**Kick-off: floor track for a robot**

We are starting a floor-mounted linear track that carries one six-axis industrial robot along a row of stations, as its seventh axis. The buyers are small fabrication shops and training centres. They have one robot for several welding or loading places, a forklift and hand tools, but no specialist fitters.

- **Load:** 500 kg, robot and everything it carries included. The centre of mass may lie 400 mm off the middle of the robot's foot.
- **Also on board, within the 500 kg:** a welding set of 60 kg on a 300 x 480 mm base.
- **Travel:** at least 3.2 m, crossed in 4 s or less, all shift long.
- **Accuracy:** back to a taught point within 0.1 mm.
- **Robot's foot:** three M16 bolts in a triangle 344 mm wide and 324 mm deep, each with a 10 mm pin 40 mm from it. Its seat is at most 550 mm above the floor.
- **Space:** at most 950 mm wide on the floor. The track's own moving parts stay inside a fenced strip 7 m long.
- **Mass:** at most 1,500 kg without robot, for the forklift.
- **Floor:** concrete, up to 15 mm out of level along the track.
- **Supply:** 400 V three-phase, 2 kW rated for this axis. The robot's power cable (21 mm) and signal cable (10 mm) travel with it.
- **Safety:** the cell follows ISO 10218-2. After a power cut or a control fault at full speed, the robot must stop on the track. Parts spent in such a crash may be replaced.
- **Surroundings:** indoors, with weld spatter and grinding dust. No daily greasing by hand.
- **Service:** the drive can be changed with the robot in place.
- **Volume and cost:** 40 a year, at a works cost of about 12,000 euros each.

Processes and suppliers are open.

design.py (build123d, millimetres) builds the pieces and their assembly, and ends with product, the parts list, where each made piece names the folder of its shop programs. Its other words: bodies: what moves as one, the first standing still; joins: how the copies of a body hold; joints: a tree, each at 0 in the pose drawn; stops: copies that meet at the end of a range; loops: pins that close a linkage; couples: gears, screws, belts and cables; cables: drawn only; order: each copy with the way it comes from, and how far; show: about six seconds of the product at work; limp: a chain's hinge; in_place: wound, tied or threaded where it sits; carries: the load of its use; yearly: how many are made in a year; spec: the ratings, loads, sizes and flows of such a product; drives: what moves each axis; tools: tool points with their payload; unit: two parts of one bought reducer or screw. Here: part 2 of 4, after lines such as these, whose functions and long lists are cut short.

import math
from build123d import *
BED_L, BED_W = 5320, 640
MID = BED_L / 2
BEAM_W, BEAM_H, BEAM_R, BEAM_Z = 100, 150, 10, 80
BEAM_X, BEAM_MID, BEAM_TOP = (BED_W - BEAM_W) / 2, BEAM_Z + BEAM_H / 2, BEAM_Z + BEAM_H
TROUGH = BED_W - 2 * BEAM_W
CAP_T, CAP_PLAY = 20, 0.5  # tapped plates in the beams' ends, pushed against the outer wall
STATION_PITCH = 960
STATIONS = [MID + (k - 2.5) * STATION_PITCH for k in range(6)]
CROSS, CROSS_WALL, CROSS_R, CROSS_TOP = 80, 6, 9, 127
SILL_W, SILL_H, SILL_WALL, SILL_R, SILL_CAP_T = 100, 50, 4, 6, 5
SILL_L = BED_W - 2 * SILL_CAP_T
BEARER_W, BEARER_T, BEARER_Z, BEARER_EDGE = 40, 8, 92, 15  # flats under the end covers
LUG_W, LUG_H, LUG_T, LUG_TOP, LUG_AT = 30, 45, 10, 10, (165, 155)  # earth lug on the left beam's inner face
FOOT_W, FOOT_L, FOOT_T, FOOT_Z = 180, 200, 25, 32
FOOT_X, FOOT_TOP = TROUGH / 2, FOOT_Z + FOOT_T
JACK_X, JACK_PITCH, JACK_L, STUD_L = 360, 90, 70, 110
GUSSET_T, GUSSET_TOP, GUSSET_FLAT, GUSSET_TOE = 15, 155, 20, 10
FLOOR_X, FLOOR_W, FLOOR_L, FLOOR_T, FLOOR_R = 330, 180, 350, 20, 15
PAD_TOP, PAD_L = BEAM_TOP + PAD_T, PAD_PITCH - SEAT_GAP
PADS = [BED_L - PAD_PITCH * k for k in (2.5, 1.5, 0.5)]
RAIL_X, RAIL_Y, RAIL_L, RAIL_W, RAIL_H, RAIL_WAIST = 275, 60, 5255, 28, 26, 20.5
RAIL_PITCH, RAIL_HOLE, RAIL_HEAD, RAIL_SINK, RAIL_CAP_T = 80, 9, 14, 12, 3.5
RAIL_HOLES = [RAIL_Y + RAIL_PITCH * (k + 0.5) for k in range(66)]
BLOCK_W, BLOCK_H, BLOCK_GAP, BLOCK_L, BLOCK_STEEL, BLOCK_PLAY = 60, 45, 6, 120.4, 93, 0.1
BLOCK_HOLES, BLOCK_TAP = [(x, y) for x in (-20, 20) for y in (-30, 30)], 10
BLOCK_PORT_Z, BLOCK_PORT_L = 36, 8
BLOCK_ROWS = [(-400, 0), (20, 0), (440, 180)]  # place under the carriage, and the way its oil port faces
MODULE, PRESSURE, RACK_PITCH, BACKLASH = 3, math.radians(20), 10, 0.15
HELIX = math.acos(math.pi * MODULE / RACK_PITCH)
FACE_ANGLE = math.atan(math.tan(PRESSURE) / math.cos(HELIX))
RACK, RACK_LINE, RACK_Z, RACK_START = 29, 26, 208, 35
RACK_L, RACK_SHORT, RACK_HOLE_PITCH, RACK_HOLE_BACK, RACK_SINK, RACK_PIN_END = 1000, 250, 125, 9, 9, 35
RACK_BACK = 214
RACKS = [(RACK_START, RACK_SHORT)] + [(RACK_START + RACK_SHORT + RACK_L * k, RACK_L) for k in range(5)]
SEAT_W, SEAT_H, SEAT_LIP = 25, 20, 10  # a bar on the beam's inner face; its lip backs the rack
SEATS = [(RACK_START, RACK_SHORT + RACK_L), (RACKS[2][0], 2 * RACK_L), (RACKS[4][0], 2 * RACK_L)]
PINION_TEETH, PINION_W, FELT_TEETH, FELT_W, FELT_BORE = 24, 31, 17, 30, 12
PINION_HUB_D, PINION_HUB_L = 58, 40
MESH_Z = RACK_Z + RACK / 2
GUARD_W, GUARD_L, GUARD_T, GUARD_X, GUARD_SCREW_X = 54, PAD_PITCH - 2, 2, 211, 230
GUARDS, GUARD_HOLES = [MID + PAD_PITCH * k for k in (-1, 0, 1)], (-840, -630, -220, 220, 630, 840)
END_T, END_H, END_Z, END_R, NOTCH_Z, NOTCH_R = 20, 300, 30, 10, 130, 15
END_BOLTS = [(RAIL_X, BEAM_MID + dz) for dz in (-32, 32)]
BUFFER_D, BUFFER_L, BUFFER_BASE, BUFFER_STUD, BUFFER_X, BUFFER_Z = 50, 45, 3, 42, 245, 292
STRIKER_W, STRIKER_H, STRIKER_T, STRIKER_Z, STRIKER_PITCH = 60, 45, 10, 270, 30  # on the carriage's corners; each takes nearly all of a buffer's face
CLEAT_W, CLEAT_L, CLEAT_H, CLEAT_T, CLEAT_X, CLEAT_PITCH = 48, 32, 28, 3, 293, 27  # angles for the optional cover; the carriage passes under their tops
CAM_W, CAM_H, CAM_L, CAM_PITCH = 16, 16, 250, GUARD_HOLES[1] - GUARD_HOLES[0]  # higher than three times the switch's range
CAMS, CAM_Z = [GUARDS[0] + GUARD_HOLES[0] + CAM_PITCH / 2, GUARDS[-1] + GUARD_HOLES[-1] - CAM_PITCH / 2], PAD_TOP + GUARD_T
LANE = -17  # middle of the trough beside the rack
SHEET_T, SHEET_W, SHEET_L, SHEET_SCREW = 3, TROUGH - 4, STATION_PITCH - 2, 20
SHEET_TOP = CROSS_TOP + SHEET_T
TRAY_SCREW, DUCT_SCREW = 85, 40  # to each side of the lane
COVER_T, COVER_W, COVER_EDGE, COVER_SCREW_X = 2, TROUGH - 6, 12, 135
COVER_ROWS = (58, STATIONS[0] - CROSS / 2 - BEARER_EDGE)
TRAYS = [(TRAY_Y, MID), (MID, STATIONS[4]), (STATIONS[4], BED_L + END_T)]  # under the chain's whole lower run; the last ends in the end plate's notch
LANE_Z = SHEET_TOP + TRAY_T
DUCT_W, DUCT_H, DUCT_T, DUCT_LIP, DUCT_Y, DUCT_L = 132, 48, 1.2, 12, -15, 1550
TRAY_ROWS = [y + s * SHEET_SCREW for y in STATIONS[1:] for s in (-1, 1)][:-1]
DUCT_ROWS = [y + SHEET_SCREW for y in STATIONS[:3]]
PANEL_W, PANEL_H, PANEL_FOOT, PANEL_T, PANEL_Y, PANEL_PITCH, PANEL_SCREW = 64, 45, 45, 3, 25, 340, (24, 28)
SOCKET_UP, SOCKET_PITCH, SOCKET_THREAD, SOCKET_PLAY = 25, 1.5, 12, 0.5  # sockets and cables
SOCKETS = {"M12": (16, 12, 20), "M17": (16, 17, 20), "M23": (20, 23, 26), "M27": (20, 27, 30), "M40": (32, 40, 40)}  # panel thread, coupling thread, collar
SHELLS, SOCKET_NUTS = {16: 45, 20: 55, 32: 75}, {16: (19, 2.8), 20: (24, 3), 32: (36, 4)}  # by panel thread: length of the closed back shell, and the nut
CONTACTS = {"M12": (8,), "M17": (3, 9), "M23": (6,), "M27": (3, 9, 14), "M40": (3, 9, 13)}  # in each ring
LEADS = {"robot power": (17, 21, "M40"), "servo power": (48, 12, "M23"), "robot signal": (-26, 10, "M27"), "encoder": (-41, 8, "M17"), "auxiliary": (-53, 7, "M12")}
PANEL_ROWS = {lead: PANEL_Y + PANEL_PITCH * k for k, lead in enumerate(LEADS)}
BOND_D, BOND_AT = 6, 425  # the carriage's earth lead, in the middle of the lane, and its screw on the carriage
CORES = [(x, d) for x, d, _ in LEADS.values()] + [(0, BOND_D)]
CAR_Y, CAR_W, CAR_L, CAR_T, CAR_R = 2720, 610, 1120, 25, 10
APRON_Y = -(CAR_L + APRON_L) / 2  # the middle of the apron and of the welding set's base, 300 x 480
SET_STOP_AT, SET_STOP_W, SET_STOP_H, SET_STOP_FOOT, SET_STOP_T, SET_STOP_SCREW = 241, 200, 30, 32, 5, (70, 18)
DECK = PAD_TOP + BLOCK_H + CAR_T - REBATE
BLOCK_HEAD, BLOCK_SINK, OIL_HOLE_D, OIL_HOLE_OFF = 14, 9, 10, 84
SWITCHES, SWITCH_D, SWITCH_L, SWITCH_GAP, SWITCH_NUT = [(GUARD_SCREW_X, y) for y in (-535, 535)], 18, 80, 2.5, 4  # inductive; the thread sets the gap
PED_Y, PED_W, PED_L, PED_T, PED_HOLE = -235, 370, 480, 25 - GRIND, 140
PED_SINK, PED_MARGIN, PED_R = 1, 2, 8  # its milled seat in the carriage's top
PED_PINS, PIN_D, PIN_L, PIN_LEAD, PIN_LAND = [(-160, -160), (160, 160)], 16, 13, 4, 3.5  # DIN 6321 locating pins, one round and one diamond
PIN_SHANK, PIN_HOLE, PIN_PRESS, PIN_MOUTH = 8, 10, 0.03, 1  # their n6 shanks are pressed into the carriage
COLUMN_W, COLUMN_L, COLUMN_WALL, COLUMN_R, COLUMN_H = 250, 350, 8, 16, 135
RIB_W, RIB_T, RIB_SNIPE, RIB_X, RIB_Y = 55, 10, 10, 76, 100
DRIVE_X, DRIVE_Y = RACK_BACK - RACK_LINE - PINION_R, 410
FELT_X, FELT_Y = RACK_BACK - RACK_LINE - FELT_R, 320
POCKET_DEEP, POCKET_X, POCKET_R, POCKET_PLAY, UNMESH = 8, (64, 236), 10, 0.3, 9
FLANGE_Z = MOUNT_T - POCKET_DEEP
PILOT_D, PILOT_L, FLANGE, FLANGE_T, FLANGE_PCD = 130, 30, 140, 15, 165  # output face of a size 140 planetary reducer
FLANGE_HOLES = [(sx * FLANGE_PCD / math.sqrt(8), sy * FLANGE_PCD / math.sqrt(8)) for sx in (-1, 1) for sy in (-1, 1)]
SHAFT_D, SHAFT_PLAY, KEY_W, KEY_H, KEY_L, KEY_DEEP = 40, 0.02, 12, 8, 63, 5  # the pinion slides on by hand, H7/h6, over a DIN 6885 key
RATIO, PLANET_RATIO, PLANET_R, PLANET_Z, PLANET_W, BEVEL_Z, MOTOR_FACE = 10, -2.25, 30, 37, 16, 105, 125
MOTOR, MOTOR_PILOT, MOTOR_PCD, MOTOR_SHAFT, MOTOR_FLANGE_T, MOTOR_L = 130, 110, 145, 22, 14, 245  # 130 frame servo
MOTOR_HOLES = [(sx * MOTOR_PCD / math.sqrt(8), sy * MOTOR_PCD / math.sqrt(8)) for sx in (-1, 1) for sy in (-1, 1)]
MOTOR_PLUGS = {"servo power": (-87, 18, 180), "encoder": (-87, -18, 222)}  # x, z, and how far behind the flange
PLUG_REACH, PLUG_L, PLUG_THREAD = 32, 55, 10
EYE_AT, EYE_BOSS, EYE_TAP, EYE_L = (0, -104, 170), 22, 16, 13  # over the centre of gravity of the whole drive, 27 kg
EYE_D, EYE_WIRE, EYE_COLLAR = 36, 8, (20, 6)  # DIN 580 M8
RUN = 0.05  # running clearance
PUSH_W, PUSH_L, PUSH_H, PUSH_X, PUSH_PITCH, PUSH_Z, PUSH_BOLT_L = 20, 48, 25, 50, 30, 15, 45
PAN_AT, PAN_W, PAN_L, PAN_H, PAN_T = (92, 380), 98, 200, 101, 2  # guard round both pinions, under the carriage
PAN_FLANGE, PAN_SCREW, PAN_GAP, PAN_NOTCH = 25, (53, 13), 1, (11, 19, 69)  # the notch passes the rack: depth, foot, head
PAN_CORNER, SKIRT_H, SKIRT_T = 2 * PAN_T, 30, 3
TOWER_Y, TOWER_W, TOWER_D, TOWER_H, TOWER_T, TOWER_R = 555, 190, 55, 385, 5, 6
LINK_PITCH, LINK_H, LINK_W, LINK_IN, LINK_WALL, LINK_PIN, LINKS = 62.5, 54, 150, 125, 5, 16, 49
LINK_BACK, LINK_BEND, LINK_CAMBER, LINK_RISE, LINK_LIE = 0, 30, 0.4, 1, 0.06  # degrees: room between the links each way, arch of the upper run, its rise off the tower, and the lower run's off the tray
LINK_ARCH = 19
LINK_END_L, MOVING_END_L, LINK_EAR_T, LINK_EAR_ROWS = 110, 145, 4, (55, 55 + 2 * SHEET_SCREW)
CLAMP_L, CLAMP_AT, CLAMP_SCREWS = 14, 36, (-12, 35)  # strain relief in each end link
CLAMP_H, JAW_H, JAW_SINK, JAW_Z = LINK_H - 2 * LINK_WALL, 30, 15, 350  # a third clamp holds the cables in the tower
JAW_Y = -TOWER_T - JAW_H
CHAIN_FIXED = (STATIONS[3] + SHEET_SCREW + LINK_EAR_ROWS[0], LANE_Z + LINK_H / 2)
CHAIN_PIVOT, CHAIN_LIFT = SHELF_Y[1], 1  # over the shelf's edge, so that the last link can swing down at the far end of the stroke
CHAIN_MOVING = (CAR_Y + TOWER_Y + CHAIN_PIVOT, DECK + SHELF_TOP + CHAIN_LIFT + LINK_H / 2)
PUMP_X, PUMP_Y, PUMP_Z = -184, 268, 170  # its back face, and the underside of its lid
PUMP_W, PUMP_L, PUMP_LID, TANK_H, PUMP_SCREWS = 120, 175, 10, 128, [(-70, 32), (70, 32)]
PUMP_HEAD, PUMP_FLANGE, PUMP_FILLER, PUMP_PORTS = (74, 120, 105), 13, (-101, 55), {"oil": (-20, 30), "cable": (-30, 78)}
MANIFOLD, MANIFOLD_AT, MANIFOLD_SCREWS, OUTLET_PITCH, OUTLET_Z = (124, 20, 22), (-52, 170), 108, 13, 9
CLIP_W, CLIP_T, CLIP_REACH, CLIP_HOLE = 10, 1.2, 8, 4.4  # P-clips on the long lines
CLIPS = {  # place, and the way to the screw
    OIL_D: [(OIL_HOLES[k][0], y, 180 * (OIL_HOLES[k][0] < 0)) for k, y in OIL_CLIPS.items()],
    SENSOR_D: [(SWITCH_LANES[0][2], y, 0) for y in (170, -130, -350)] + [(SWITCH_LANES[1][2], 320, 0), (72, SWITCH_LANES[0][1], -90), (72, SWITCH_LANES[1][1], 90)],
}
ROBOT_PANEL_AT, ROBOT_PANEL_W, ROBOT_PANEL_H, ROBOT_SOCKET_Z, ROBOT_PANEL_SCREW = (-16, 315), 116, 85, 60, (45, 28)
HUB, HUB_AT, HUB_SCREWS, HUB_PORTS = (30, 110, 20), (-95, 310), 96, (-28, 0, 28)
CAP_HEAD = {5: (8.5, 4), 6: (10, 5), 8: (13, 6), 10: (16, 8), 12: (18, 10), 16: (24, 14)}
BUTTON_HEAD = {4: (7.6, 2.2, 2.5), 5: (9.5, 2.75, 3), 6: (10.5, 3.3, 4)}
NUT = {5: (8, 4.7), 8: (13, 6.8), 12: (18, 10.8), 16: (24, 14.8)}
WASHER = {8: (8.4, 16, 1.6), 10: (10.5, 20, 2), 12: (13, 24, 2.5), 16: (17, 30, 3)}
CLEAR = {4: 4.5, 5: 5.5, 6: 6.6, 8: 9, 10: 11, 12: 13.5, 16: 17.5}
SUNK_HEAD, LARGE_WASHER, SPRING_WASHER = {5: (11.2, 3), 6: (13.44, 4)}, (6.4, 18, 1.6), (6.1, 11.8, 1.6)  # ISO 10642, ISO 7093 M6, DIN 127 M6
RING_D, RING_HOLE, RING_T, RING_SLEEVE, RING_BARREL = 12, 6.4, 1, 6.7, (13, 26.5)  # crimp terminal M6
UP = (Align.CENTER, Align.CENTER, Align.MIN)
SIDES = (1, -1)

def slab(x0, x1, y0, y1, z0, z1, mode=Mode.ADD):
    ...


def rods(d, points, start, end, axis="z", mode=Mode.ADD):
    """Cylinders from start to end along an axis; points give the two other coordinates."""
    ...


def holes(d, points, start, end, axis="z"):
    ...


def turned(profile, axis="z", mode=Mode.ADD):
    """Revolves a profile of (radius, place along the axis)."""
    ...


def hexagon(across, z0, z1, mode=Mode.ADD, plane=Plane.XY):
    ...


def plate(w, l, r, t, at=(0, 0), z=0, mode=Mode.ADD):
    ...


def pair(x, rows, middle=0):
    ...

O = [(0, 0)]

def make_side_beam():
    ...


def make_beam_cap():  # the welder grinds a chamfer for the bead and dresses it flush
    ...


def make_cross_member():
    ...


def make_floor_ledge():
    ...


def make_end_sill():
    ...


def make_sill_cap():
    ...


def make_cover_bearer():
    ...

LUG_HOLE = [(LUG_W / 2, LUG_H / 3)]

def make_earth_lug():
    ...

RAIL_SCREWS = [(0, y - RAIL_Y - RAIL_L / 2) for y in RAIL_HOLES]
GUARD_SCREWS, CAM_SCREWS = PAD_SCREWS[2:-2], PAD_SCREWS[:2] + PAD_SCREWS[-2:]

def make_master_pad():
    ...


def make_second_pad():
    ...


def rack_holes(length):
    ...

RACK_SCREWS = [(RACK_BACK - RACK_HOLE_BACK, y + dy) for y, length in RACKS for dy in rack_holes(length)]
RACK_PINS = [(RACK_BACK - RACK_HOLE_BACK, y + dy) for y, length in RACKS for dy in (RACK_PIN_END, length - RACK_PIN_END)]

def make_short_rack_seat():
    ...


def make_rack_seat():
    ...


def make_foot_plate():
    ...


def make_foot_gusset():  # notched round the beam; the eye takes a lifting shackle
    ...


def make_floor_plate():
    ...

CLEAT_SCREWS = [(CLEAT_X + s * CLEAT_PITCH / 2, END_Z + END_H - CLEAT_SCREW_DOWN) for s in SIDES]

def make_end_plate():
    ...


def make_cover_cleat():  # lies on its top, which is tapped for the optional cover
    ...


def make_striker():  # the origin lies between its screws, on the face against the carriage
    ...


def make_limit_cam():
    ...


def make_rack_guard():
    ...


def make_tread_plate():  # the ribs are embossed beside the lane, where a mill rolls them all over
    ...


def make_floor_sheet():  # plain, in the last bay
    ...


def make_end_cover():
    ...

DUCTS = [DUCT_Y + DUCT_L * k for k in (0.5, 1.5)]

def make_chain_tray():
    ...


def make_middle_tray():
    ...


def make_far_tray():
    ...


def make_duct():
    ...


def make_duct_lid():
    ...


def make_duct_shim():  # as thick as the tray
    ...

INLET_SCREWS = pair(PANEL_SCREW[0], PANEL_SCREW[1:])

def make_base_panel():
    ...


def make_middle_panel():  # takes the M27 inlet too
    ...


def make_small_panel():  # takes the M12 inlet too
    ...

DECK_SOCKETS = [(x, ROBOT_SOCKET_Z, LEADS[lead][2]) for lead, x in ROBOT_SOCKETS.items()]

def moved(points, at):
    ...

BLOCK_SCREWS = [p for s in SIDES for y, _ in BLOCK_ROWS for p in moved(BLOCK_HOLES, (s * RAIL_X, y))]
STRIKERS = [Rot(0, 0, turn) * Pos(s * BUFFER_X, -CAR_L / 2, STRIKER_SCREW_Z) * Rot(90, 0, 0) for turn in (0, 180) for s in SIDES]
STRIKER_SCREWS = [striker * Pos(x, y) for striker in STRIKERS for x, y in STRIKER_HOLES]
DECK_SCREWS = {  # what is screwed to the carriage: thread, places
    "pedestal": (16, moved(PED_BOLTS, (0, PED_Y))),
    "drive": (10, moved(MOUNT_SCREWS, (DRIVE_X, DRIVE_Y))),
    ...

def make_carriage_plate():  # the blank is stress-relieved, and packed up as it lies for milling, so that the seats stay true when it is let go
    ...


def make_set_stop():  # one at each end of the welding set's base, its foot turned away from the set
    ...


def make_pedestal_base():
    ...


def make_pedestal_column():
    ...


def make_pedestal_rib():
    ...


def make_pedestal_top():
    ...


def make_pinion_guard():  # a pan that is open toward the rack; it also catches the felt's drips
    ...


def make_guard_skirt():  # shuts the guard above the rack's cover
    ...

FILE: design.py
# ---------------------------------------------------------------- bought: guides, rack, pinions, buffers
def rail_bar(length, play, mode=Mode.ADD):
    w, n, h = RAIL_W / 2 + play, RAIL_WAIST / 2 + play, RAIL_H
    half = [(w, -play), (w, h * 0.45), (n, h * 0.58), (n, h * 0.68), (w, h * 0.8), (w, h * 0.95 + play), (w - h * 0.05, h + play)]
    with BuildSketch(Plane.XZ) as section:
        with BuildLine():
            Polyline(*half, *[(-x, z) for x, z in half[::-1]], close=True)
        make_face()
    extrude(section.sketch, length / 2, both=True, mode=mode)


def make_guide_rail():
    with BuildPart() as rail:
        rail_bar(RAIL_L, 0)
        holes(RAIL_HOLE, RAIL_SCREWS, 0, RAIL_H)
        holes(RAIL_HEAD, RAIL_SCREWS, RAIL_H - RAIL_SINK, RAIL_H)
    return rail.part


def make_guide_block():
    with BuildPart() as block:
        slab(-BLOCK_W / 2, BLOCK_W / 2, -BLOCK_STEEL / 2, BLOCK_STEEL / 2, BLOCK_GAP, BLOCK_H)
        chamfer(block.edges().filter_by(Axis.Y).group_by(Axis.Z)[-1], 1)
        rods(6, [(0, BLOCK_PORT_Z)], 0, BLOCK_L / 2, "y")  # oil fitting
        rods(8, [(0, BLOCK_PORT_Z)], BLOCK_L / 2, BLOCK_L / 2 + BLOCK_PORT_L, "y")
        rail_bar(BLOCK_L, BLOCK_PLAY, Mode.SUBTRACT)
        holes(8, BLOCK_HOLES, BLOCK_H - BLOCK_TAP, BLOCK_H)
    return block.part


def make_guide_end_cap():  # turns the balls round and wipes the rail
    with BuildPart() as cap:
        slab(1 - BLOCK_W / 2, BLOCK_W / 2 - 1, BLOCK_STEEL / 2, BLOCK_L / 2, BLOCK_GAP, BLOCK_H - 2)
        chamfer(cap.edges().filter_by(Axis.Y).group_by(Axis.Z)[-1], 2)
        rail_bar(BLOCK_L, BLOCK_PLAY, Mode.SUBTRACT)
        holes(6, [(0, BLOCK_PORT_Z)], 0, BLOCK_L, "y")
    return cap.part


def make_rail_cap():
    r, half = RAIL_HEAD / 2 + 0.02, RAIL_CAP_T / 2
    with BuildPart() as cap:
        turned([(0, 0), (r - 0.5, 0), (r, 0.5), (r, half), (r - 0.4, half), (r, half + 0.5), (r, RAIL_CAP_T), (0, RAIL_CAP_T)])
    return cap.part


def make_rack(length):  # its back on x = 0, teeth toward -x, right hand
    slope, skew, flanks = math.tan(FACE_ANGLE), math.tan(HELIX), []
    for k in range(-2, length // RACK_PITCH + 2):
        y = RACK_PITCH * (k + 0.5) + skew * RACK / 2
        tip, root = RACK_PITCH / 4 - MODULE * slope, RACK_PITCH / 4 + 1.25 * MODULE * slope
        flanks += [(1.25 * MODULE - RACK_LINE, y - root), (-RACK, y - tip), (-RACK, y + tip), (1.25 * MODULE - RACK_LINE, y + root)]
    with BuildPart() as rack:
        with BuildSketch():
            with BuildLine():
                Polyline((0, flanks[0][1]), *flanks, (0, flanks[-1][1]), close=True)
            make_face()
        extrude(amount=RACK / math.cos(HELIX), dir=(0, -skew, 1))
        slab(-RACK - 1, 1, 0, length, -1, RACK + 1, Mode.INTERSECT)
        screws = [(-RACK_HOLE_BACK, y) for y in rack_holes(length)]
        holes(10, screws, 0, RACK)
        holes(15, screws, RACK - RACK_SINK, RACK)
        holes(8, [(-RACK_HOLE_BACK, y) for y in (RACK_PIN_END, length - RACK_PIN_END)], 0, RACK)
    return rack.part


def helical_wheel(teeth, width, backlash):
    """Left-handed involute teeth about z = 0, where a gap faces +x."""
    r = teeth * RACK_PITCH / math.tau
    base, root, twist = r * math.cos(FACE_ANGLE), r - 1.25 * MODULE, width * math.tan(HELIX) / r
    involute = lambda a: math.tan(a) - a
    half = lambda at: (RACK_PITCH / 2 - backlash) / (2 * r) + involute(FACE_ANGLE) - involute(math.acos(min(base / at, 1)))
    point = lambda at, a: (at * math.cos(a), at * math.sin(a), -width / 2)
    radii = [base + (r + MODULE - base) * f for f in (0, 0.1, 0.3, 0.6, 1)]
    with BuildLine(mode=Mode.PRIVATE) as outline:
        for k in range(teeth):
            a = math.tau * (k + 0.5) / teeth + twist / 2
            rise, fall = ([point(at, a + s * half(at)) for at in radii] for s in (-1, 1))
            Line(point(root, a - half(root)), rise[0])
            Spline(*rise)
            Line(rise[-1], fall[-1])
            Spline(*fall[::-1])
            Polyline(fall[0], point(root, a + half(root)), point(root, a + math.tau / teeth - half(root)))
    return Solid.extrude_linear_with_rotation(Face(Wire(outline.edges())), (0, 0, -width / 2), (0, 0, width), -math.degrees(twist))


def make_drive_pinion():
    teeth, top = helical_wheel(PINION_TEETH, PINION_W, BACKLASH), PINION_W / 2 + PINION_HUB_L
    with BuildPart() as pinion:
        add(teeth)
        rods(PINION_HUB_D, O, 0, top)
        holes(SHAFT_D, O, -top, top)
        slab(0, SHAFT_D / 2 + KEY_H - KEY_DEEP + 0.3, -KEY_W / 2, KEY_W / 2, -top, top, Mode.SUBTRACT)
    return pinion.part


def make_felt_pinion():
    teeth = helical_wheel(FELT_TEETH, FELT_W, BACKLASH)
    with BuildPart() as felt:
        add(teeth)
        holes(FELT_BORE, O, -FELT_W, FELT_W)
    return felt.part


def key_bar(mode=Mode.ADD, z=0):
    with BuildSketch(Plane.YZ.offset(SHAFT_D / 2 - KEY_DEEP)) as outline:
        with Locations((0, z)):
            SlotOverall(KEY_L, KEY_W, rotation=90)
    extrude(outline.sketch, KEY_H, mode=mode)


def make_key():
    with BuildPart() as key:
        key_bar()
    return key.part


def make_buffer():
    with BuildPart() as buffer:
        rods(BUFFER_D, O, BUFFER_BASE, BUFFER_L)
        fillet(buffer.edges().sort_by(Axis.Z)[-1], 8)
    return buffer.part


def make_buffer_stud():
    with BuildPart() as stud:
        rods(BUFFER_D, O, 0, BUFFER_BASE)
        turned([(0, 0), (6, 0), (6, 1 - BUFFER_STUD), (5, -BUFFER_STUD), (0, -BUFFER_STUD)])
    return stud.part


# ---------------------------------------------------------------- bought: reducer and servo
def make_bearing(bore, d, width, rollers=False):
    ball, mean = (d - bore) / 4, (d + bore) / 4
    with BuildPart() as bearing:
        Cylinder(d / 2, width, align=UP)
        holes(2 * mean + 0.8 * ball, O, 0, width)
        Cylinder(mean - 0.4 * ball, width, align=UP)
        holes(bore, O, 0, width)
        with Locations((0, 0, width / 2)), PolarLocations(mean, 14 if rollers else 8):
            Cone(0.55 * ball, 0.45 * ball, 0.7 * width) if rollers else Sphere(ball / 2, rotation=(0, 90, 0))
    return bearing.part


def make_lip_seal(shaft, bore, w):  # air side on z = 0; the lip is drawn free, 0.3 smaller in radius than the shaft
    r, outer = shaft / 2 - 0.3, bore / 2
    with BuildPart() as seal:
        turned([(outer - 0.5, 0), (outer, 0.7), (outer, w), (outer - 2, w), (outer - 2, 2), (r + 2.2, 2), (r + 2.4, 0.95 * w), (r + 1.6, 0.95 * w), (r, 0.72 * w),
            (r + 1.4, 2), (r + 1.5, 0)])
    return seal.part


def make_reducer_housing():  # origin on the output flange's face; the motor lies toward -y
    axis = [(0, BEVEL_Z)]
    with BuildPart() as housing:
        turned([(0, -PILOT_L), (PILOT_D / 2 - 1, -PILOT_L), (PILOT_D / 2 - 0.02, 1 - PILOT_L), (PILOT_D / 2 - 0.02, 0), (PILOT_D / 2, 0), (PILOT_D / 2, 66),
            (PILOT_D / 2 - 4, 70), (0, 70)])
        plate(FLANGE, FLANGE, 12, FLANGE_T)
        plate(100, 100, 14, 80, z=70)
        rods(86, axis, 15 - MOTOR_FACE, 0, "y")
        with BuildSketch(Plane.XZ.offset(MOTOR_FACE)):
            with Locations(*axis):
                RectangleRounded(MOTOR, MOTOR, 12)
        extrude(amount=-15)
        rods(EYE_BOSS, [EYE_AT[:2]], BEVEL_Z, EYE_AT[2])
        holes(8, [EYE_AT[:2]], EYE_AT[2] - EYE_TAP, EYE_AT[2])
        holes(CLEAR[10], FLANGE_HOLES, 0, FLANGE_T)
        holes(80, O, -PILOT_L, 0)  # output bearings and seal, with a shoulder between the outer rings
        holes(72, O, 0, 6)
        holes(80, O, 6, 26)
        holes(108, O, 26, 57)  # ring gear
        holes(42, O, 57, 70)  # sun bearing
        plate(80, 80, 10, 70, z=70, mode=Mode.SUBTRACT)  # bevel gears
        holes(62, axis, -MOTOR_FACE, 0, "y")
        holes(MOTOR_PILOT, axis, -MOTOR_FACE, 6 - MOTOR_FACE, "y")
        holes(8, moved(MOTOR_HOLES, axis[0]), -MOTOR_FACE, 15 - MOTOR_FACE, "y")
        holes(12, [(-102, BEVEL_Z - 18)], 0, 50, "x")  # key hole for the clamp collar
    return housing.part


PINION_DOWN = MESH_Z - DECK - FLANGE_Z
SHAFT_END, KEY_Z = PINION_DOWN - PINION_W / 2 + 0.5, PINION_DOWN + PINION_HUB_L / 2
PLANETS = [(PLANET_R * math.cos(math.tau * k / 3), PLANET_R * math.sin(math.tau * k / 3)) for k in range(3)]


def make_reducer_carrier():  # output shaft and planet carrier
    r, cheek = (SHAFT_D - SHAFT_PLAY) / 2, PLANET_Z + PLANET_W + 0.2
    with BuildPart() as shaft:
        turned([(0, SHAFT_END), (r - 1, SHAFT_END), (r, SHAFT_END + 1), (r, -PILOT_L), (25 - RUN, -PILOT_L), (25 - RUN, 26 + RUN), (29, 26 + RUN), (29, 28), (50, 28),
            (50, PLANET_Z - 0.2), (0, PLANET_Z - 0.2)])
        rods(58, O, -21.8, -20 - RUN)  # ring that sets the bearings
        rods(16 - 2 * RUN, PLANETS, 28, cheek)
        turned([(14, cheek), (50, cheek), (50, cheek + 3), (14, cheek + 3)])
        key_bar(Mode.SUBTRACT, KEY_Z)
        holes(12, O, SHAFT_END, SHAFT_END + 28)
    return shaft.part


def make_reducer_sun():  # sun gear below, bevel wheel above
    with BuildPart() as sun:
        turned([(0, PLANET_Z + 1), (5.5, PLANET_Z + 1), (5.5, 56.5), (12, 56.5), (12, 58 - RUN), (10 - RUN, 58 - RUN), (10 - RUN, 70 + RUN), (13, 70 + RUN), (13, 72),
            (26, 72), (29.3, 75), (19.3, 85), (0, 85)])
    return sun.part


def make_reducer_input():  # bevel pinion, and the slit hub whose collar clamps the motor's shaft
    with BuildPart() as shaft:
        turned([(0, -20), (19.3, -20), (29.3, -30), (26, -33), (18, -33), (18, RUN - 45), (15 - RUN, RUN - 45), (15 - RUN, -61 - RUN), (18, -61 - RUN), (18, -94),
            (27, -94), (27, -110), (15, -110), (15, -116), (0, -116)], "y")
        holes(MOTOR_SHAFT, O, -116, -68, "y")
        slab(0, 30, -116, -85, -1, 1, Mode.SUBTRACT)
        holes(11, [(18, -102)], 8, 30)
        rods(6, [(18, -102)], -8, 8)
        rods(10, [(18, -102)], 8, 14)
    return shaft.part


def make_servo_housing():  # origin on the flange's face, shaft toward +y
    with BuildPart() as housing:
        with BuildSketch(Plane.XZ):
            RectangleRounded(MOTOR, MOTOR, 12)
        extrude(amount=MOTOR_FLANGE_T)
        with BuildSketch(Plane.XZ):
            Rectangle(MOTOR - 4, MOTOR - 4)
            Rectangle(MOTOR - 4, MOTOR - 4, rotation=45, mode=Mode.INTERSECT)
        extrude(amount=MOTOR_L - 40)
        turned([(0, 5), (MOTOR_PILOT / 2 - 1, 5), (MOTOR_PILOT / 2 - 0.02, 4), (MOTOR_PILOT / 2 - 0.02, 4 - MOTOR_L), (MOTOR_PILOT / 2 - 4, -MOTOR_L), (0, -MOTOR_L)], "y")
        for lead, (x, z, back) in MOTOR_PLUGS.items():  # angled sockets
            _, thread, collar = SOCKETS[LEADS[lead][2]]
            slab(x - collar / 2, -40, -back - collar / 2, collar / 2 - back, z - collar / 2, z + collar / 2)
            rods(thread, [(x, z)], -back, PLUG_REACH - back, "y")
        holes(CLEAR[8], MOTOR_HOLES, -MOTOR_FLANGE_T, 0, "y")
        for d, y0, y1 in ((26, 0, 5), (40, -7, 0), (52, -22, -7), (112, -136, -22), (47, -150, -136), (104, -198, -150), (14, -205, -198), (100, 4 - MOTOR_L, -205)):
            holes(d, O, y0, y1, "y")
    return housing.part


def make_servo_stator():
    with BuildPart() as stator:
        with BuildSketch(Plane.XZ.offset(38)):
            Circle(56)
            Circle(32, mode=Mode.SUBTRACT)
            with PolarLocations(33, 12):
                Rectangle(6, 3, mode=Mode.SUBTRACT)
        extrude(amount=82)
        turned([(37, -28), (40, -25), (49, -25), (52, -28), (52, -130), (49, -133), (40, -133), (37, -130)], "y")  # windings
    return stator.part


def make_servo_rotor():
    r = MOTOR_SHAFT / 2
    with BuildPart() as rotor:
        turned([(0, 55), (r - 1, 55), (r, 54), (r, 5), (12.5 - RUN, 5), (12.5 - RUN, -22 - RUN), (16, -22 - RUN), (16, -38), (31.2, -38), (31.2, -120), (13, -120),
            (13, RUN - 136), (10 - RUN, RUN - 136), (10 - RUN, -181), (42, -181), (42, -186),
            (5, -186), (5, -220), (20, -220), (20, -221), (0, -221)], "y")  # magnets, brake disc, code disc
    return rotor.part


def make_servo_brake():
    with BuildPart() as brake:
        turned([(25, -150), (50, -150), (50, -192), (20, -192), (20, -186.2), (44, -186.2), (44, -180.8), (25, -180.8)], "y")
    return brake.part


def make_servo_encoder():  # reading head and board
    with BuildPart() as encoder:
        turned([(8, -205), (30, -205), (30, -224), (0, -224), (0, -222.4), (24, -222.4), (24, -212), (8, -212)], "y")
        slab(-6, 6, -226, -224, -6, 6)
        slab(-24, -14, -230, -224, -8, 8)
    return encoder.part


def make_plug(size):  # its coupling nut on z = 0, the cable leaves upward
    _, thread, collar = SOCKETS[size]
    with BuildPart() as plug:
        turned([(thread / 2, 0), (collar / 2 + 1, 0), (collar / 2 + 1, 20), (collar / 2 - 1, 22), (collar / 2 - 1, PLUG_L - 10), (collar / 2 - 4, PLUG_L), (0, PLUG_L),
            (0, PLUG_THREAD), (thread / 2, PLUG_THREAD)])
    return plug.part


def make_socket(size, outlet=False):  # its panel's face is z = 0; an inlet has pins, an outlet has sunk contacts that no finger reaches
    panel, thread, collar = SOCKETS[size]
    r, tail, rings = panel / 2, -SHELLS[panel], CONTACTS[size]
    step = (thread / 2 - 2) / (len(rings) + 1)
    with BuildPart() as socket:
        turned([(0, 0), (r, 0), (r, -SOCKET_THREAD), (r - 1, -SOCKET_THREAD), (r - 1, tail + 16), (r - 0.5, tail + 16), (r - 0.5, tail + 3), (r - 2.5, tail),
            (0, tail)])  # the closed back shell, and the cord grip that seals and holds the cable
        hexagon(collar - 1, 0, 5)
        rods(thread, O, 5, 18)
        holes(thread - 4, O, 17 if outlet else 8, 18)
        slab(-1, 1, thread / 2 - 3, thread / 2 - 2 + (not outlet), 8, 17, Mode.SUBTRACT if outlet else Mode.ADD)  # key
        for k, count in enumerate(rings):
            with Locations((0, 0, 8)), PolarLocations(step * (k + 1), count):
                Cylinder(step / 4, 9, align=UP, mode=Mode.SUBTRACT if outlet else Mode.ADD)
    return socket.part


def make_socket_nut(panel):
    return make_nut(panel, *SOCKET_NUTS[panel])


def make_eye_bolt():
    collar, high = EYE_COLLAR
    with BuildPart() as bolt:
        turned([(0, high), (EYE_WIRE / 4, high), (collar / 2, high / 2), (collar / 2, 0), *shank(8, EYE_L)])
        with Locations(Location((0, 0, EYE_D / 2 + 0.5), (90, 0, 0))):
            Torus((EYE_D - EYE_WIRE) / 2, EYE_WIRE / 2)
    return bolt.part


# ---------------------------------------------------------------- bought: cable chain
def link_cheeks(length, pin_at, eye_at):
    """Side plates and covers from y = 0 to length, or from -length to 0 if there is no pin; the bend's inside is +z."""
    h, inner, step = LINK_H / 2, LINK_IN / 2, (LINK_W - LINK_IN) / 4
    back, bend = (h * math.tan(math.radians(a + 0.5) / 2) for a in (LINK_BACK, LINK_BEND))
    a, b = pin_at is not None, eye_at is not None
    y0 = 0 if a else -length
    outline = [(y0 + back * a, -h), (y0 + length - back * b, -h), (y0 + length - bend * b, h), (y0 + bend * a, h)]
    for x0, x1, own, other, play in ((inner, inner + step, pin_at, eye_at, 0), (inner + step + 0.3, LINK_W / 2, eye_at, pin_at, 0),
        (inner + step, inner + step + 0.3, None, pin_at, 1)):
        with BuildSketch(Plane.YZ.offset(x0)) as cheek:
            Polygon(*outline, align=None)
            for y in ([other, eye_at] if play else [other]):
                if y is not None:
                    with Locations((y, 0)):
                        Circle(h + 0.3, mode=Mode.SUBTRACT)
            if own is not None:
                with Locations((own, 0)):
                    Circle(h)
        extrude(cheek.sketch, x1 - x0)
    if a:
        rods(LINK_PIN, [(pin_at, 0)], inner, LINK_W / 2 - 2, "x")
    if b:
        holes(LINK_PIN + 0.2, [(eye_at, 0)], inner, LINK_W / 2 - 1.7, "x")
    for z0, z1, gap in ((-h, LINK_WALL - h, back + 1), (h - LINK_WALL, h, bend)):
        slab(0, inner - 0.3, y0 + gap * a, y0 + length - gap * b, z0, z1)
        slab(0, inner + 1, y0 + 20, y0 + length - 20, z0, z1)


def make_chain_link():
    with BuildPart() as link:
        link_cheeks(LINK_PITCH, 0, LINK_PITCH)
        slab(0, LINK_IN / 2 - 6, LINK_PITCH - 14, LINK_PITCH - 10, -LINK_H / 2, 1.5 - LINK_H / 2, Mode.SUBTRACT)  # hinge line of the cover
        mirror(about=Plane.YZ)
    return link.part


def link_ears(rows, z0):
    slab(LINK_W / 2 - 1, TRAY_SCREW + 8, min(rows) - 10, max(rows) + 10, z0, z0 + LINK_EAR_T)
    holes(CLEAR[6], [(TRAY_SCREW, y) for y in rows], z0, z0 + LINK_EAR_T)


def make_chain_fixed_end():
    with BuildPart() as end:
        link_cheeks(LINK_END_L, None, 0)
        link_ears([-y for y in LINK_EAR_ROWS], -LINK_H / 2)
        mirror(about=Plane.YZ)
    return end.part


def make_chain_moving_end():  # open toward the shelf, where the cables turn down
    with BuildPart() as end:
        link_cheeks(MOVING_END_L, 0, None)
        link_ears(LINK_EAR_ROWS, LINK_H / 2 + CHAIN_LIFT - LINK_EAR_T)
        slab(0, LINK_IN / 2, 45, MOVING_END_L, 0, LINK_H, Mode.SUBTRACT)
        mirror(about=Plane.YZ)
    return end.part


def make_cable_clamp():  # two jaws, slit between the cables and drawn together by two screws
    h = CLAMP_H / 2
    with BuildPart() as clamp:
        Box(LINK_IN, CLAMP_L, CLAMP_H)
        Box(LINK_IN, CLAMP_L, 1, mode=Mode.SUBTRACT)
        for x, d in CORES:
            holes(d, [(x, 0)], -CLAMP_L, CLAMP_L, "y")
        screws = [(x, 0) for x in CLAMP_SCREWS]
        holes(10, screws, h - 8, h)
        rods(5, screws, -h, h - 8)
        rods(8.5, screws, h - 8, h - 3)
    return clamp.part


def make_clamp_jaw():  # one of two; each groove is half a millimetre narrower than its cable
    h, screws = JAW_H, [(x, 0) for x in CLAMP_SCREWS]
    with BuildPart() as jaw:
        Box(LINK_IN, CLAMP_L, h, align=UP)
        for x, d in CORES:
            holes(d - 0.5, [(x, 0)], -CLAMP_L, CLAMP_L, "y")
        holes(CLEAR[5], screws, 0, h)
        holes(10, screws, h - JAW_SINK, h)
    return jaw.part


def chain_shape(travel):
    """Heading of each link and place of each pin, with the carriage moved by travel: a flat run, a bend, and an arched run that flattens as it grows."""
    def lay(start, turn):
        camber = LINK_CAMBER * (LINK_ARCH / (LINK_ARCH + max(-travel, 0) / (2 * LINK_PITCH))) ** 2
        headings = [min(max(turn * (k - start), LINK_LIE), 180 + LINK_RISE - camber * (LINKS - 1 - k)) for k in range(LINKS)]
        pins = [CHAIN_FIXED]
        for a in map(math.radians, headings):
            pins.append((pins[-1][0] + LINK_PITCH * math.cos(a), pins[-1][1] + LINK_PITCH * math.sin(a)))
        return headings, pins

    start, turn = LINKS / 3 + travel / (2 * LINK_PITCH), LINK_BEND / 2
    for _ in range(60):
        y, z = lay(start, turn)[1][-1]
        start += (CHAIN_MOVING[0] + travel - y) / (2 * LINK_PITCH)
        turn *= (z - CHAIN_FIXED[1]) / (CHAIN_MOVING[1] - CHAIN_FIXED[1])
    return lay(start, turn)


def chain_bends(travel):
    headings = chain_shape(travel)[0]
    return [b - a for a, b in zip([0] + headings, headings)]


# ---------------------------------------------------------------- bought: lubricator, switches, fittings
HEAD_END = PUMP_L / 2 - 5


def make_pump_head():  # lid, mounting flange, motor and timer housing, gear pump
    w, l, h = PUMP_HEAD
    with BuildPart() as head:
        plate(PUMP_W, PUMP_L, 8, PUMP_LID, (-PUMP_W / 2, 0))
        plate(w, l, 6, h, (-8 - w / 2, HEAD_END - l / 2), PUMP_LID)
        plate(w - 6, l - 6, 4, h - 3, (-8 - w / 2, HEAD_END - l / 2), PUMP_LID, Mode.SUBTRACT)
        slab(-PUMP_FLANGE, 0, 8 - PUMP_L / 2, PUMP_L / 2 - 8, 0, 46)
        rods(45, [(-8 - w / 2, 10)], PUMP_LID, 85)  # motor
        rods(30, [(-8 - w / 2, 10)], 15 - TANK_H, 0)  # gear pump
        rods(40, [(-50, 50)], HEAD_END - l - 22, HEAD_END - l, "y")  # gauge
        slab(-w - 9, -w - 8, HEAD_END - l + 15, HEAD_END - 15, 55, h)  # timer keys
        holes(8, PUMP_SCREWS, 1 - PUMP_FLANGE, 0, "x")
    return head.part


def make_pump_tank():
    with BuildPart() as tank:
        for wall, mode in ((0, Mode.ADD), (3, Mode.SUBTRACT)):
            with BuildSketch(Plane.XY.offset(wall - TANK_H)):
                with Locations((-PUMP_W / 2, 0)):
                    RectangleRounded(PUMP_W - 18 - 2 * wall, PUMP_L - 16 - 2 * wall, 12 - wall)
            with BuildSketch():
                with Locations((-PUMP_W / 2, 0)):
                    RectangleRounded(PUMP_W - 10 - 2 * wall, PUMP_L - 8 - 2 * wall, 12 - wall)
            loft(ruled=True, mode=mode)
    return tank.part


def make_pump_filler():
    with BuildPart() as cap:
        Cylinder(18, 18, align=UP)
        fillet(cap.edges().sort_by(Axis.Z)[-1], 4)
    return cap.part


def make_pump_gland():
    with BuildPart() as gland:
        hexagon(20, 0, 6)
        turned([(0, 6), (10, 6), (10, 16), (6, 22), (0, 22)])
    return gland.part


OUTLETS = [OUTLET_PITCH * k for k in range(-3, 4)]


def make_oil_manifold():  # seven metered outlets toward -y, the inlet toward -x
    w, l, h = MANIFOLD
    with BuildPart() as bar:
        Box(w, l, h, align=UP)
        rods(9, [(x, OUTLET_Z) for x in OUTLETS], -l / 2 - 12, 0, "y")
        rods(10, [(0, h / 2)], -w / 2 - 12, -w / 2, "x")
        holes(CLEAR[5], pair(MANIFOLD_SCREWS / 2, [0]), 0, h)
    return bar.part


def make_oil_elbow():  # M6, its tube leaves toward -y
    with BuildPart() as elbow:
        rods(6, O, -5, 0)
        hexagon(10, 0, 5)
        rods(9, O, 5, 17)
        rods(9, [(0, 12)], -17, 0, "y")
    return elbow.part


def make_oil_grommet():  # its barb is squeezed in the carriage's hole
    r = OIL_HOLE_D / 2
    with BuildPart() as grommet:
        turned([(3.5, -10), (r - 0.5, -10), (r + 0.25, -6), (r, -6), (r, 0), (r + 2, 0), (r + 2, 1.5), (4.5, 1.5), (3.5, 0.5)])
    return grommet.part


def make_p_clip(d):  # the line runs along y, the screw stands toward +x
    reach, axis = CLIP_REACH + d / 2, [(0, CLIP_T + d / 2)]
    with BuildPart() as clip:
        rods(d + 2 * CLIP_T, axis, -CLIP_W / 2, CLIP_W / 2, "y")
        slab(0, reach, -CLIP_W / 2, CLIP_W / 2, 0, 2 * CLIP_T)
        rods(CLIP_W, [(reach, 0)], 0, 2 * CLIP_T)
        holes(d, axis, -CLIP_W, CLIP_W, "y")
        holes(CLIP_HOLE, [(reach, 0)], 0, 2 * CLIP_T)
    return clip.part


def make_ring_terminal():  # the lead leaves toward +y
    axis = [(0, RING_SLEEVE / 2 + 0.1)]
    with BuildPart() as terminal:
        rods(RING_D, O, 0, RING_T)
        slab(-2.4, 2.4, 0, RING_BARREL[0] + 3, 0, RING_T)
        rods(RING_SLEEVE, axis, *RING_BARREL, "y")
        holes(RING_HOLE, O, 0, RING_T)
    return terminal.part


def make_limit_switch():  # M18 x 1 barrel, sensing face on z = 0
    with BuildPart() as switch:
        turned([(0, 0), (SWITCH_D / 2, 0), (SWITCH_D / 2, SWITCH_L), (7, SWITCH_L + 2), (7, SWITCH_L + 12), (4, SWITCH_L + 20), (0, SWITCH_L + 20)])
    return switch.part


def make_sensor_hub():  # M12 ports on top, the trunk cable toward +y
    w, l, h = HUB
    with BuildPart() as hub:
        plate(w, l, 5, h)
        rods(12, [(8, h / 2)], 0, l / 2 + 10, "y")
        holes(12, [(0, y) for y in HUB_PORTS], h - 9, h)
        holes(CLEAR[5], [(0, s * HUB_SCREWS / 2) for s in SIDES], 0, h)
    return hub.part


def make_hub_plug():
    with BuildPart() as plug:
        turned([(0, -8), (6, -8), (6, 0), (7.5, 0), (7.5, 10), (6.5, 11), (6.5, 26), (4, 34), (0, 34)])
    return plug.part


# ---------------------------------------------------------------- bought: fasteners
def shank(d, length):
    return [(d / 2, 0), (d / 2, 0.6 - length), (d / 2 - 0.6, -length), (0, -length)]


def make_cap_screw(d, length):
    head, key = CAP_HEAD[d]
    with BuildPart() as screw:
        turned([(0, d), (head / 2 - 0.08 * d, d), (head / 2, 0.9 * d), (head / 2, 0), *shank(d, length)])
        hexagon(key, 0.45 * d, d, Mode.SUBTRACT)
    return screw.part


def make_button_screw(d, length):
    head, high, key = BUTTON_HEAD[d]
    with BuildPart() as screw:
        with BuildSketch(Plane.XZ):
            with BuildLine():
                Polyline((head / 2, 0.15 * high), (head / 2, 0), *shank(d, length), (0, high), (0.24 * head, high))
                RadiusArc((0.24 * head, high), (head / 2, 0.15 * high), 0.6 * head)
            make_face()
        revolve(axis=Axis.Z)
        hexagon(key, 0.35 * high, high, Mode.SUBTRACT)
    return screw.part


def make_sunk_screw(d, length):
    head, key = SUNK_HEAD[d]
    with BuildPart() as screw:
        turned([(0, 0), (head / 2, 0), (d / 2, (d - head) / 2), *shank(d, length)[1:]])
        hexagon(key, -0.44 * d, 0, Mode.SUBTRACT)
    return screw.part


def hex_head(across, high):
    hexagon(across, 0, high)
    edge = min(0.08 * across, high / 4)
    turned([(0, 0), (across / 2, 0), (0.6 * across, edge), (0.6 * across, high - edge), (across / 2, high), (0, high)], mode=Mode.INTERSECT)


def make_hex_bolt(length):
    with BuildPart() as bolt:
        hex_head(13, 5.3)
        turned([(0, 0), *shank(8, length)])
    return bolt.part


def make_nut(d, across, high):
    with BuildPart() as nut:
        hex_head(across, high)
        holes(d, O, 0, high)
    return nut.part


def make_washer(bore, d, t):
    with BuildPart() as washer:
        Cylinder(d / 2, t, align=UP)
        holes(bore, O, 0, t)
    return washer.part


def make_pin(d, length, down=False):
    z = -length if down else 0
    with BuildPart() as pin:
        rods(d, O, z, z + length)
        chamfer(pin.edges().filter_by(GeomType.CIRCLE), 0.6 if down else d / 10)
    return pin.part

def make_flush_stud(d, length):  # its head is sunk in the sheet's underside
    with BuildPart() as stud:
        rods(d, O, 0, length)
        chamfer(stud.edges().sort_by(Axis.Z)[-1], 0.6)
    return stud.part


def make_locating_pin(diamond=False):  # a g6 head with a lead-in; the diamond keeps two lands, toward +y and -y
    r, foot = PIN_D / 2 - 0.01, PIN_SHANK
    with BuildPart() as pin:
        turned([(0, PIN_L), (r - 1, PIN_L), (r, PIN_L - PIN_LEAD), (r, 0), *shank(PIN_SHANK, foot)])
        if diamond:
            with BuildSketch():
                Circle(PIN_D)
                Polygon((0.7 * r, 0), (PIN_LAND / 2, r), (-PIN_LAND / 2, r), (-0.7 * r, 0), (-PIN_LAND / 2, -r), (PIN_LAND / 2, -r), align=None, mode=Mode.SUBTRACT)
            extrude(amount=PIN_L, mode=Mode.SUBTRACT)
    return pin.part


# ---------------------------------------------------------------- places
def deck(x, y, z=0):
    return Pos(x, CAR_Y + y, DECK + z)


def at(points, z, frame=Pos()):
    return [frame * Pos(x, y, z) for x, y in points]


def on_deck(what, z):
    return at(DECK_SCREWS[what][1], z, deck(0, 0))


HALF_TURN, TO_Y, TO_MINUS_Y, TO_X, TO_MINUS_X = Rot(0, 0, 180), Rot(-90, 0, 0), Rot(90, 0, 0), Rot(0, 90, 0), Rot(0, -90, 0)
BED_SIDES = [Pos(0, MID, 0), Pos(0, MID, 0) * HALF_TURN]
BED_ENDS = [Pos(), Pos(0, BED_L, 0) * HALF_TURN]
FEET = [Pos(0, y, 0) * turn for turn in (Pos(), HALF_TURN) for y in STATIONS]
BAYS = [y + STATION_PITCH / 2 for y in STATIONS[:-1]]
PEDESTAL, TOWER, PUMP = deck(0, PED_Y, -PED_SINK), deck(LANE, TOWER_Y), deck(PUMP_X, PUMP_Y, PUMP_Z)
REDUCER = deck(DRIVE_X, DRIVE_Y, FLANGE_Z)
SERVO, AXLE = REDUCER * Pos(0, -MOTOR_FACE, BEVEL_Z), deck(FELT_X, FELT_Y, -POCKET_DEEP)
PANELS, ROBOT_PANEL = {lead: Pos(LANE, y, LANE_Z + DUCT_T) for lead, y in PANEL_ROWS.items()}, deck(*ROBOT_PANEL_AT)
PANEL_STUDS = [p for panel in PANELS.values() for p in at(INLET_SCREWS, 0, panel)]
RIB_PLACES = [Pos(x, s * COLUMN_L / 2, 0) * Rot(0, 0, s * 90) for s in SIDES for x in (-RIB_X, RIB_X)]
RIB_PLACES += [Pos(s * COLUMN_W / 2, y, 0) * Rot(0, 0, 90 - s * 90) for s in SIDES for y in (-RIB_Y, RIB_Y)]
SHEET_SCREWS = at(pair(TRAY_SCREW, [STATIONS[0] + SHEET_SCREW], LANE), SHEET_TOP)
SHEET_SCREWS += at(pair(TRAY_SCREW, [y for y in TRAY_ROWS if abs(y - STATIONS[3]) > CROSS], LANE), LANE_Z)
INLETS = {LEADS[lead][2]: panel * Pos(0, 0, SOCKET_UP) * TO_MINUS_Y for lead, panel in PANELS.items()}
OUTLET_SOCKETS = {size: ROBOT_PANEL * Pos(x, 0, z) * TO_MINUS_Y for x, z, size in DECK_SOCKETS}
PLUG_PLACES = {lead: SERVO * Pos(x, PLUG_REACH - PLUG_THREAD - back, z) * TO_Y for lead, (x, z, back) in MOTOR_PLUGS.items()}
SWITCH_Z = CAM_Z + CAM_H + SWITCH_GAP - DECK
PAN, JAWS = deck(*PAN_AT, -CAR_T - PAN_H), TOWER * Pos(0, JAW_Y, JAW_Z)
BONDS = [Pos(LANE, DUCT_ROWS[0], LANE_Z + DUCT_T), deck(LANE, BOND_AT)]
CLIP_PLACES = {d: [deck(x, y) * Rot(0, 0, turn) for x, y, turn in places] for d, places in CLIPS.items()}
PUSH_BOLT = deck(DRIVE_X - FLANGE / 2 - PUSH_BOLT_L, DRIVE_Y, PUSH_Z) * TO_MINUS_X
EARTH = Pos(-TROUGH / 2, *LUG_AT) * TO_MINUS_Y
BLOCKS = [Pos(s * RAIL_X, CAR_Y + y, PAD_TOP) * Rot(0, 0, turn) for s in SIDES for y, turn in BLOCK_ROWS]
HEADINGS, PINS = chain_shape(0)


def copies(piece, places):
    return [place * piece for place in places]


def behind_panels(panel):
    return [place * Pos(0, 0, -PANEL_T - SOCKET_NUTS[panel][1]) for size, place in (*INLETS.items(), *OUTLET_SOCKETS.items()) if SOCKETS[size][0] == panel]


if __name__ == "__main__":
    assembly = Compound(children=[
        *copies(make_side_beam(), [side * Pos(BEAM_X, 0, BEAM_MID) for side in BED_SIDES]),  # Side beam
        *copies(make_beam_cap(), [end * Pos(s * (BEAM_X + CAP_PLAY), CAP_T, BEAM_MID) * TO_MINUS_Y * Rot(0, 0, 90 - 90 * s) for end in BED_ENDS for s in SIDES]),  # Beam cap
        *copies(make_cross_member(), [Pos(0, y, CROSS_TOP - CROSS / 2) for y in STATIONS]),  # Cross member
        *copies(make_floor_ledge(), [side * Pos(TROUGH / 2, s * (y - MID), CROSS_TOP) * Rot(0, 180, 0) for side, s in zip(BED_SIDES, SIDES) for y in BAYS]),  # Floor ledge
        *copies(make_end_sill(), [end * Pos(0, SILL_W / 2, BEAM_Z - SILL_H / 2) for end in BED_ENDS]),  # End sill
        *copies(make_sill_cap(), [end * Pos(s * SILL_L / 2, SILL_W / 2, BEAM_Z - SILL_H / 2) * Rot(0, 90 * s, 90) for end in BED_ENDS for s in SIDES]),  # Sill cap
        *copies(make_cover_bearer(), [end * Pos(0, y + BEARER_EDGE - BEARER_W / 2, BEARER_Z) for end in BED_ENDS for y in COVER_ROWS]),  # Cover bearer
        EARTH * make_earth_lug(),  # Earth lug-1
        EARTH * Pos(*LUG_HOLE[0], LUG_T) * make_washer(*WASHER[8]),  # Earth washer-1
        EARTH * Pos(*LUG_HOLE[0], LUG_T + WASHER[8][2]) * make_hex_bolt(12),  # Earth screw-1
        *copies(make_master_pad(), [Pos(RAIL_X, y, BEAM_TOP) for y in PADS]),  # Master pad
        *copies(make_second_pad(), [Pos(-RAIL_X, y, BEAM_TOP) for y in PADS]),  # Second pad
        Pos(RACK_BACK, RACK_START + SEATS[0][1] / 2, RACK_Z - SEAT_H) * make_short_rack_seat(),  # Short rack seat-1
        *copies(make_rack_seat(), [Pos(RACK_BACK, y + length / 2, RACK_Z - SEAT_H) for y, length in SEATS[1:]]),  # Rack seat
        *copies(make_foot_plate(), [foot * Pos(FOOT_X + FOOT_W / 2, 0, FOOT_Z) for foot in FEET]),  # Foot plate
        *copies(make_foot_gusset(), [foot * Pos(FOOT_X, y, FOOT_TOP) * TO_MINUS_Y for foot in FEET for y in (FOOT_L / 2, GUSSET_T - FOOT_L / 2)]),  # Foot gusset
        *copies(make_floor_plate(), [foot * Pos(FLOOR_X, 0, 0) for foot in FEET]),  # Floor plate
        *copies(make_cap_screw(16, JACK_L), [foot * Pos(JACK_X, s * JACK_PITCH / 2, FLOOR_T + JACK_L) for foot in FEET for s in SIDES]),  # Levelling screw
        *copies(make_nut(16, *NUT[16]), [foot * Pos(JACK_X, s * JACK_PITCH / 2, FOOT_TOP) for foot in FEET for s in SIDES]),  # Lock nut
        *copies(make_pin(16, STUD_L, down=True), [foot * Pos(JACK_X, 0, STUD_L + 1) for foot in FEET]),  # Hold-down stud
        *copies(make_washer(*WASHER[16]), [foot * Pos(JACK_X, 0, FOOT_TOP) for foot in FEET]),  # Hold-down washer
        *copies(make_nut(16, *NUT[16]), [foot * Pos(JACK_X, 0, FOOT_TOP + WASHER[16][2]) for foot in FEET]),  # Hold-down nut
        *copies(make_guide_rail(), [Pos(s * RAIL_X, RAIL_Y + RAIL_L / 2, PAD_TOP) for s in SIDES]),  # Guide rail
        *copies(make_cap_screw(8, 25), [Pos(s * RAIL_X, y, PAD_TOP + RAIL_H - RAIL_SINK) for s in SIDES for y in RAIL_HOLES]),  # Rail screw
        *copies(make_rail_cap(), [Pos(s * RAIL_X, y, PAD_TOP + RAIL_H - RAIL_CAP_T) for s in SIDES for y in RAIL_HOLES]),  # Rail cap
        Pos(RACK_BACK, RACK_START, RACK_Z) * make_rack(RACK_SHORT),  # Short rack-1
        *copies(make_rack(RACK_L), [Pos(RACK_BACK, y, RACK_Z) for y, _ in RACKS[1:]]),  # Rack
        *copies(make_cap_screw(8, 35), at(RACK_SCREWS, RACK_Z + RACK - RACK_SINK)),  # Rack screw
        *copies(make_pin(8, 40), at(RACK_PINS, RACK_Z + RACK - 41)),  # Rack dowel
        *copies(make_rack_guard(), [Pos(GUARD_X, y, PAD_TOP) for y in GUARDS]),  # Rack guard
        *copies(make_button_screw(5, 10), at(GUARD_SCREWS, PAD_TOP + GUARD_T)),  # Guard screw
        *copies(make_limit_cam(), [Pos(GUARD_SCREW_X, y, CAM_Z) for y in CAMS]),  # Limit cam
        *copies(make_sunk_screw(5, 25), at(CAM_SCREWS, CAM_Z + CAM_H)),  # Cam screw
        *copies(make_end_plate(), [end * Pos(0, 0, END_Z) * TO_MINUS_Y for end in BED_ENDS]),  # End plate
        *copies(make_cap_screw(16, 40), [end * Pos(s * x, -END_T, z) * TO_MINUS_Y for end in BED_ENDS for s in SIDES for x, z in END_BOLTS]),  # End bolt
        *copies(make_buffer(), [end * Pos(s * BUFFER_X, 0, BUFFER_Z) * TO_Y for end in BED_ENDS for s in SIDES]),  # Buffer
        *copies(make_buffer_stud(), [end * Pos(s * BUFFER_X, 0, BUFFER_Z) * TO_Y for end in BED_ENDS for s in SIDES]),  # Buffer stud
        *copies(make_washer(*WASHER[12]), [end * Pos(s * BUFFER_X, -END_T, BUFFER_Z) * TO_MINUS_Y for end in BED_ENDS for s in SIDES]),  # Buffer washer
        *copies(make_nut(12, *NUT[12]), [end * Pos(s * BUFFER_X, -END_T - WASHER[12][2], BUFFER_Z) * TO_MINUS_Y for end in BED_ENDS for s in SIDES]),  # Buffer nut
        *copies(make_cover_cleat(), [end * Pos(s * CLEAT_X, 0, END_Z + END_H) * Rot(0, 180, 90) for end in BED_ENDS for s in SIDES]),  # Cover cleat
        *copies(make_button_screw(6, 16), [end * Pos(s * x, CLEAT_T, z) * TO_Y for end in BED_ENDS for s in SIDES for x, z in CLEAT_SCREWS]),  # Cleat screw
        *copies(make_tread_plate(), [Pos(0, y, CROSS_TOP) for y in BAYS[:-1]]),  # Tread plate
        Pos(0, BAYS[-1], CROSS_TOP) * make_floor_sheet(),  # Floor sheet-1
        *copies(make_end_cover(), [end * Pos(0, sum(COVER_ROWS) / 2, BEARER_Z + BEARER_T) for end in BED_ENDS]),  # End cover
        *copies(make_button_screw(5, 10), [p for end in BED_ENDS for p in at(pair(COVER_SCREW_X, COVER_ROWS), BEARER_Z + BEARER_T + COVER_T, end)]),  # Cover screw
        Pos(LANE, sum(TRAYS[0]) / 2, SHEET_TOP) * make_chain_tray(),  # Chain tray-1
        Pos(LANE, sum(TRAYS[1]) / 2, SHEET_TOP) * make_middle_tray(),  # Middle tray-1
        Pos(LANE, sum(TRAYS[2]) / 2, SHEET_TOP) * make_far_tray(),  # Far tray-1
        *copies(make_button_screw(6, 12), SHEET_SCREWS),  # Floor screw
        Pos(LANE, DUCT_ROWS[0], SHEET_TOP) * make_duct_shim(),  # Duct shim-1
        *copies(make_duct(), [Pos(LANE, y, LANE_Z) for y in DUCTS]),  # Duct
        *copies(make_button_screw(6, 16), at(pair(DUCT_SCREW, DUCT_ROWS, LANE), LANE_Z + DUCT_T)),  # Duct screw
        *copies(make_duct_lid(), [Pos(LANE, y, LANE_Z + DUCT_H + DUCT_T) * Rot(0, 180, 0) for y in DUCTS]),  # Duct lid
        PANELS["robot power"] * make_base_panel(),  # Base panel-1
        *copies(make_middle_panel(), [PANELS["servo power"], PANELS["robot signal"]]),  # Middle panel
        *copies(make_small_panel(), [PANELS["encoder"], PANELS["auxiliary"]]),  # Small panel
        *copies(make_flush_stud(5, 12), [p * Pos(0, 0, -DUCT_T) for p in PANEL_STUDS]),  # Panel stud
        *copies(make_nut(5, *NUT[5]), [p * Pos(0, 0, PANEL_T) for p in PANEL_STUDS]),  # Panel stud nut
        INLETS["M40"] * make_socket("M40"),  # Robot power inlet-1
        INLETS["M23"] * make_socket("M23"),  # Power socket-1
        INLETS["M27"] * make_socket("M27"),  # Robot signal inlet-1
        INLETS["M17"] * make_socket("M17"),  # Signal socket-1
        INLETS["M12"] * make_socket("M12"),  # Auxiliary socket-1
        OUTLET_SOCKETS["M27"] * make_socket("M27", outlet=True),  # Robot signal socket-1
        OUTLET_SOCKETS["M40"] * make_socket("M40", outlet=True),  # Robot power socket-1
        *copies(make_socket_nut(16), behind_panels(16)),  # Signal socket nut
        *copies(make_socket_nut(20), behind_panels(20)),  # Power socket nut
        *copies(make_socket_nut(32), behind_panels(32)),  # Robot socket nut
        *copies(make_ring_terminal(), BONDS),  # Bond terminal
        *copies(make_washer(*SPRING_WASHER), [bond * Pos(0, 0, RING_T) for bond in BONDS]),  # Bond washer
        *copies(make_cap_screw(6, 16), [bond * Pos(0, 0, RING_T + SPRING_WASHER[2]) for bond in BONDS]),  # Bond screw
        *copies(make_guide_block(), BLOCKS),  # Guide block
        *copies(make_guide_end_cap(), [block * turn for block in BLOCKS for turn in (Pos(), HALF_TURN)]),  # Guide end cap
        deck(0, 0) * make_carriage_plate(),  # Carriage plate-1
        *copies(make_cap_screw(8, 20), at(BLOCK_SCREWS, -BLOCK_SINK, deck(0, 0))),  # Block screw
        *copies(make_striker(), [deck(0, 0) * place for place in STRIKERS]),  # Striker
        *copies(make_sunk_screw(6, 16), [deck(0, 0) * place * Pos(0, 0, STRIKER_T) for place in STRIKER_SCREWS]),  # Striker screw
        *copies(make_set_stop(), [deck(0, APRON_Y + s * SET_STOP_AT) * Rot(0, 0, 90 * s) for s in SIDES]),  # Set stop
        *copies(make_cap_screw(6, 16), on_deck("stops", SET_STOP_T)),  # Set stop screw
        PAN * make_pinion_guard(),  # Pinion guard-1
        PAN * Pos(PAN_W, 0, PAN_H - PAN_GAP - SKIRT_H) * make_guard_skirt(),  # Guard skirt-1
        *copies(make_cap_screw(6, 12), [p * Rot(180, 0, 0) for p in on_deck("guard", -CAR_T - PAN_T)]),  # Pinion guard screw
        PEDESTAL * make_pedestal_base(),  # Pedestal base-1
        PEDESTAL * Pos(0, 0, PED_T) * make_pedestal_column(),  # Pedestal column-1
        *copies(make_pedestal_rib(), [PEDESTAL * p * Pos(0, RIB_T / 2, PED_T) * TO_MINUS_Y for p in RIB_PLACES]),  # Pedestal rib
        PEDESTAL * Pos(0, 0, PED_T + COLUMN_H) * make_pedestal_top(),  # Pedestal top-1
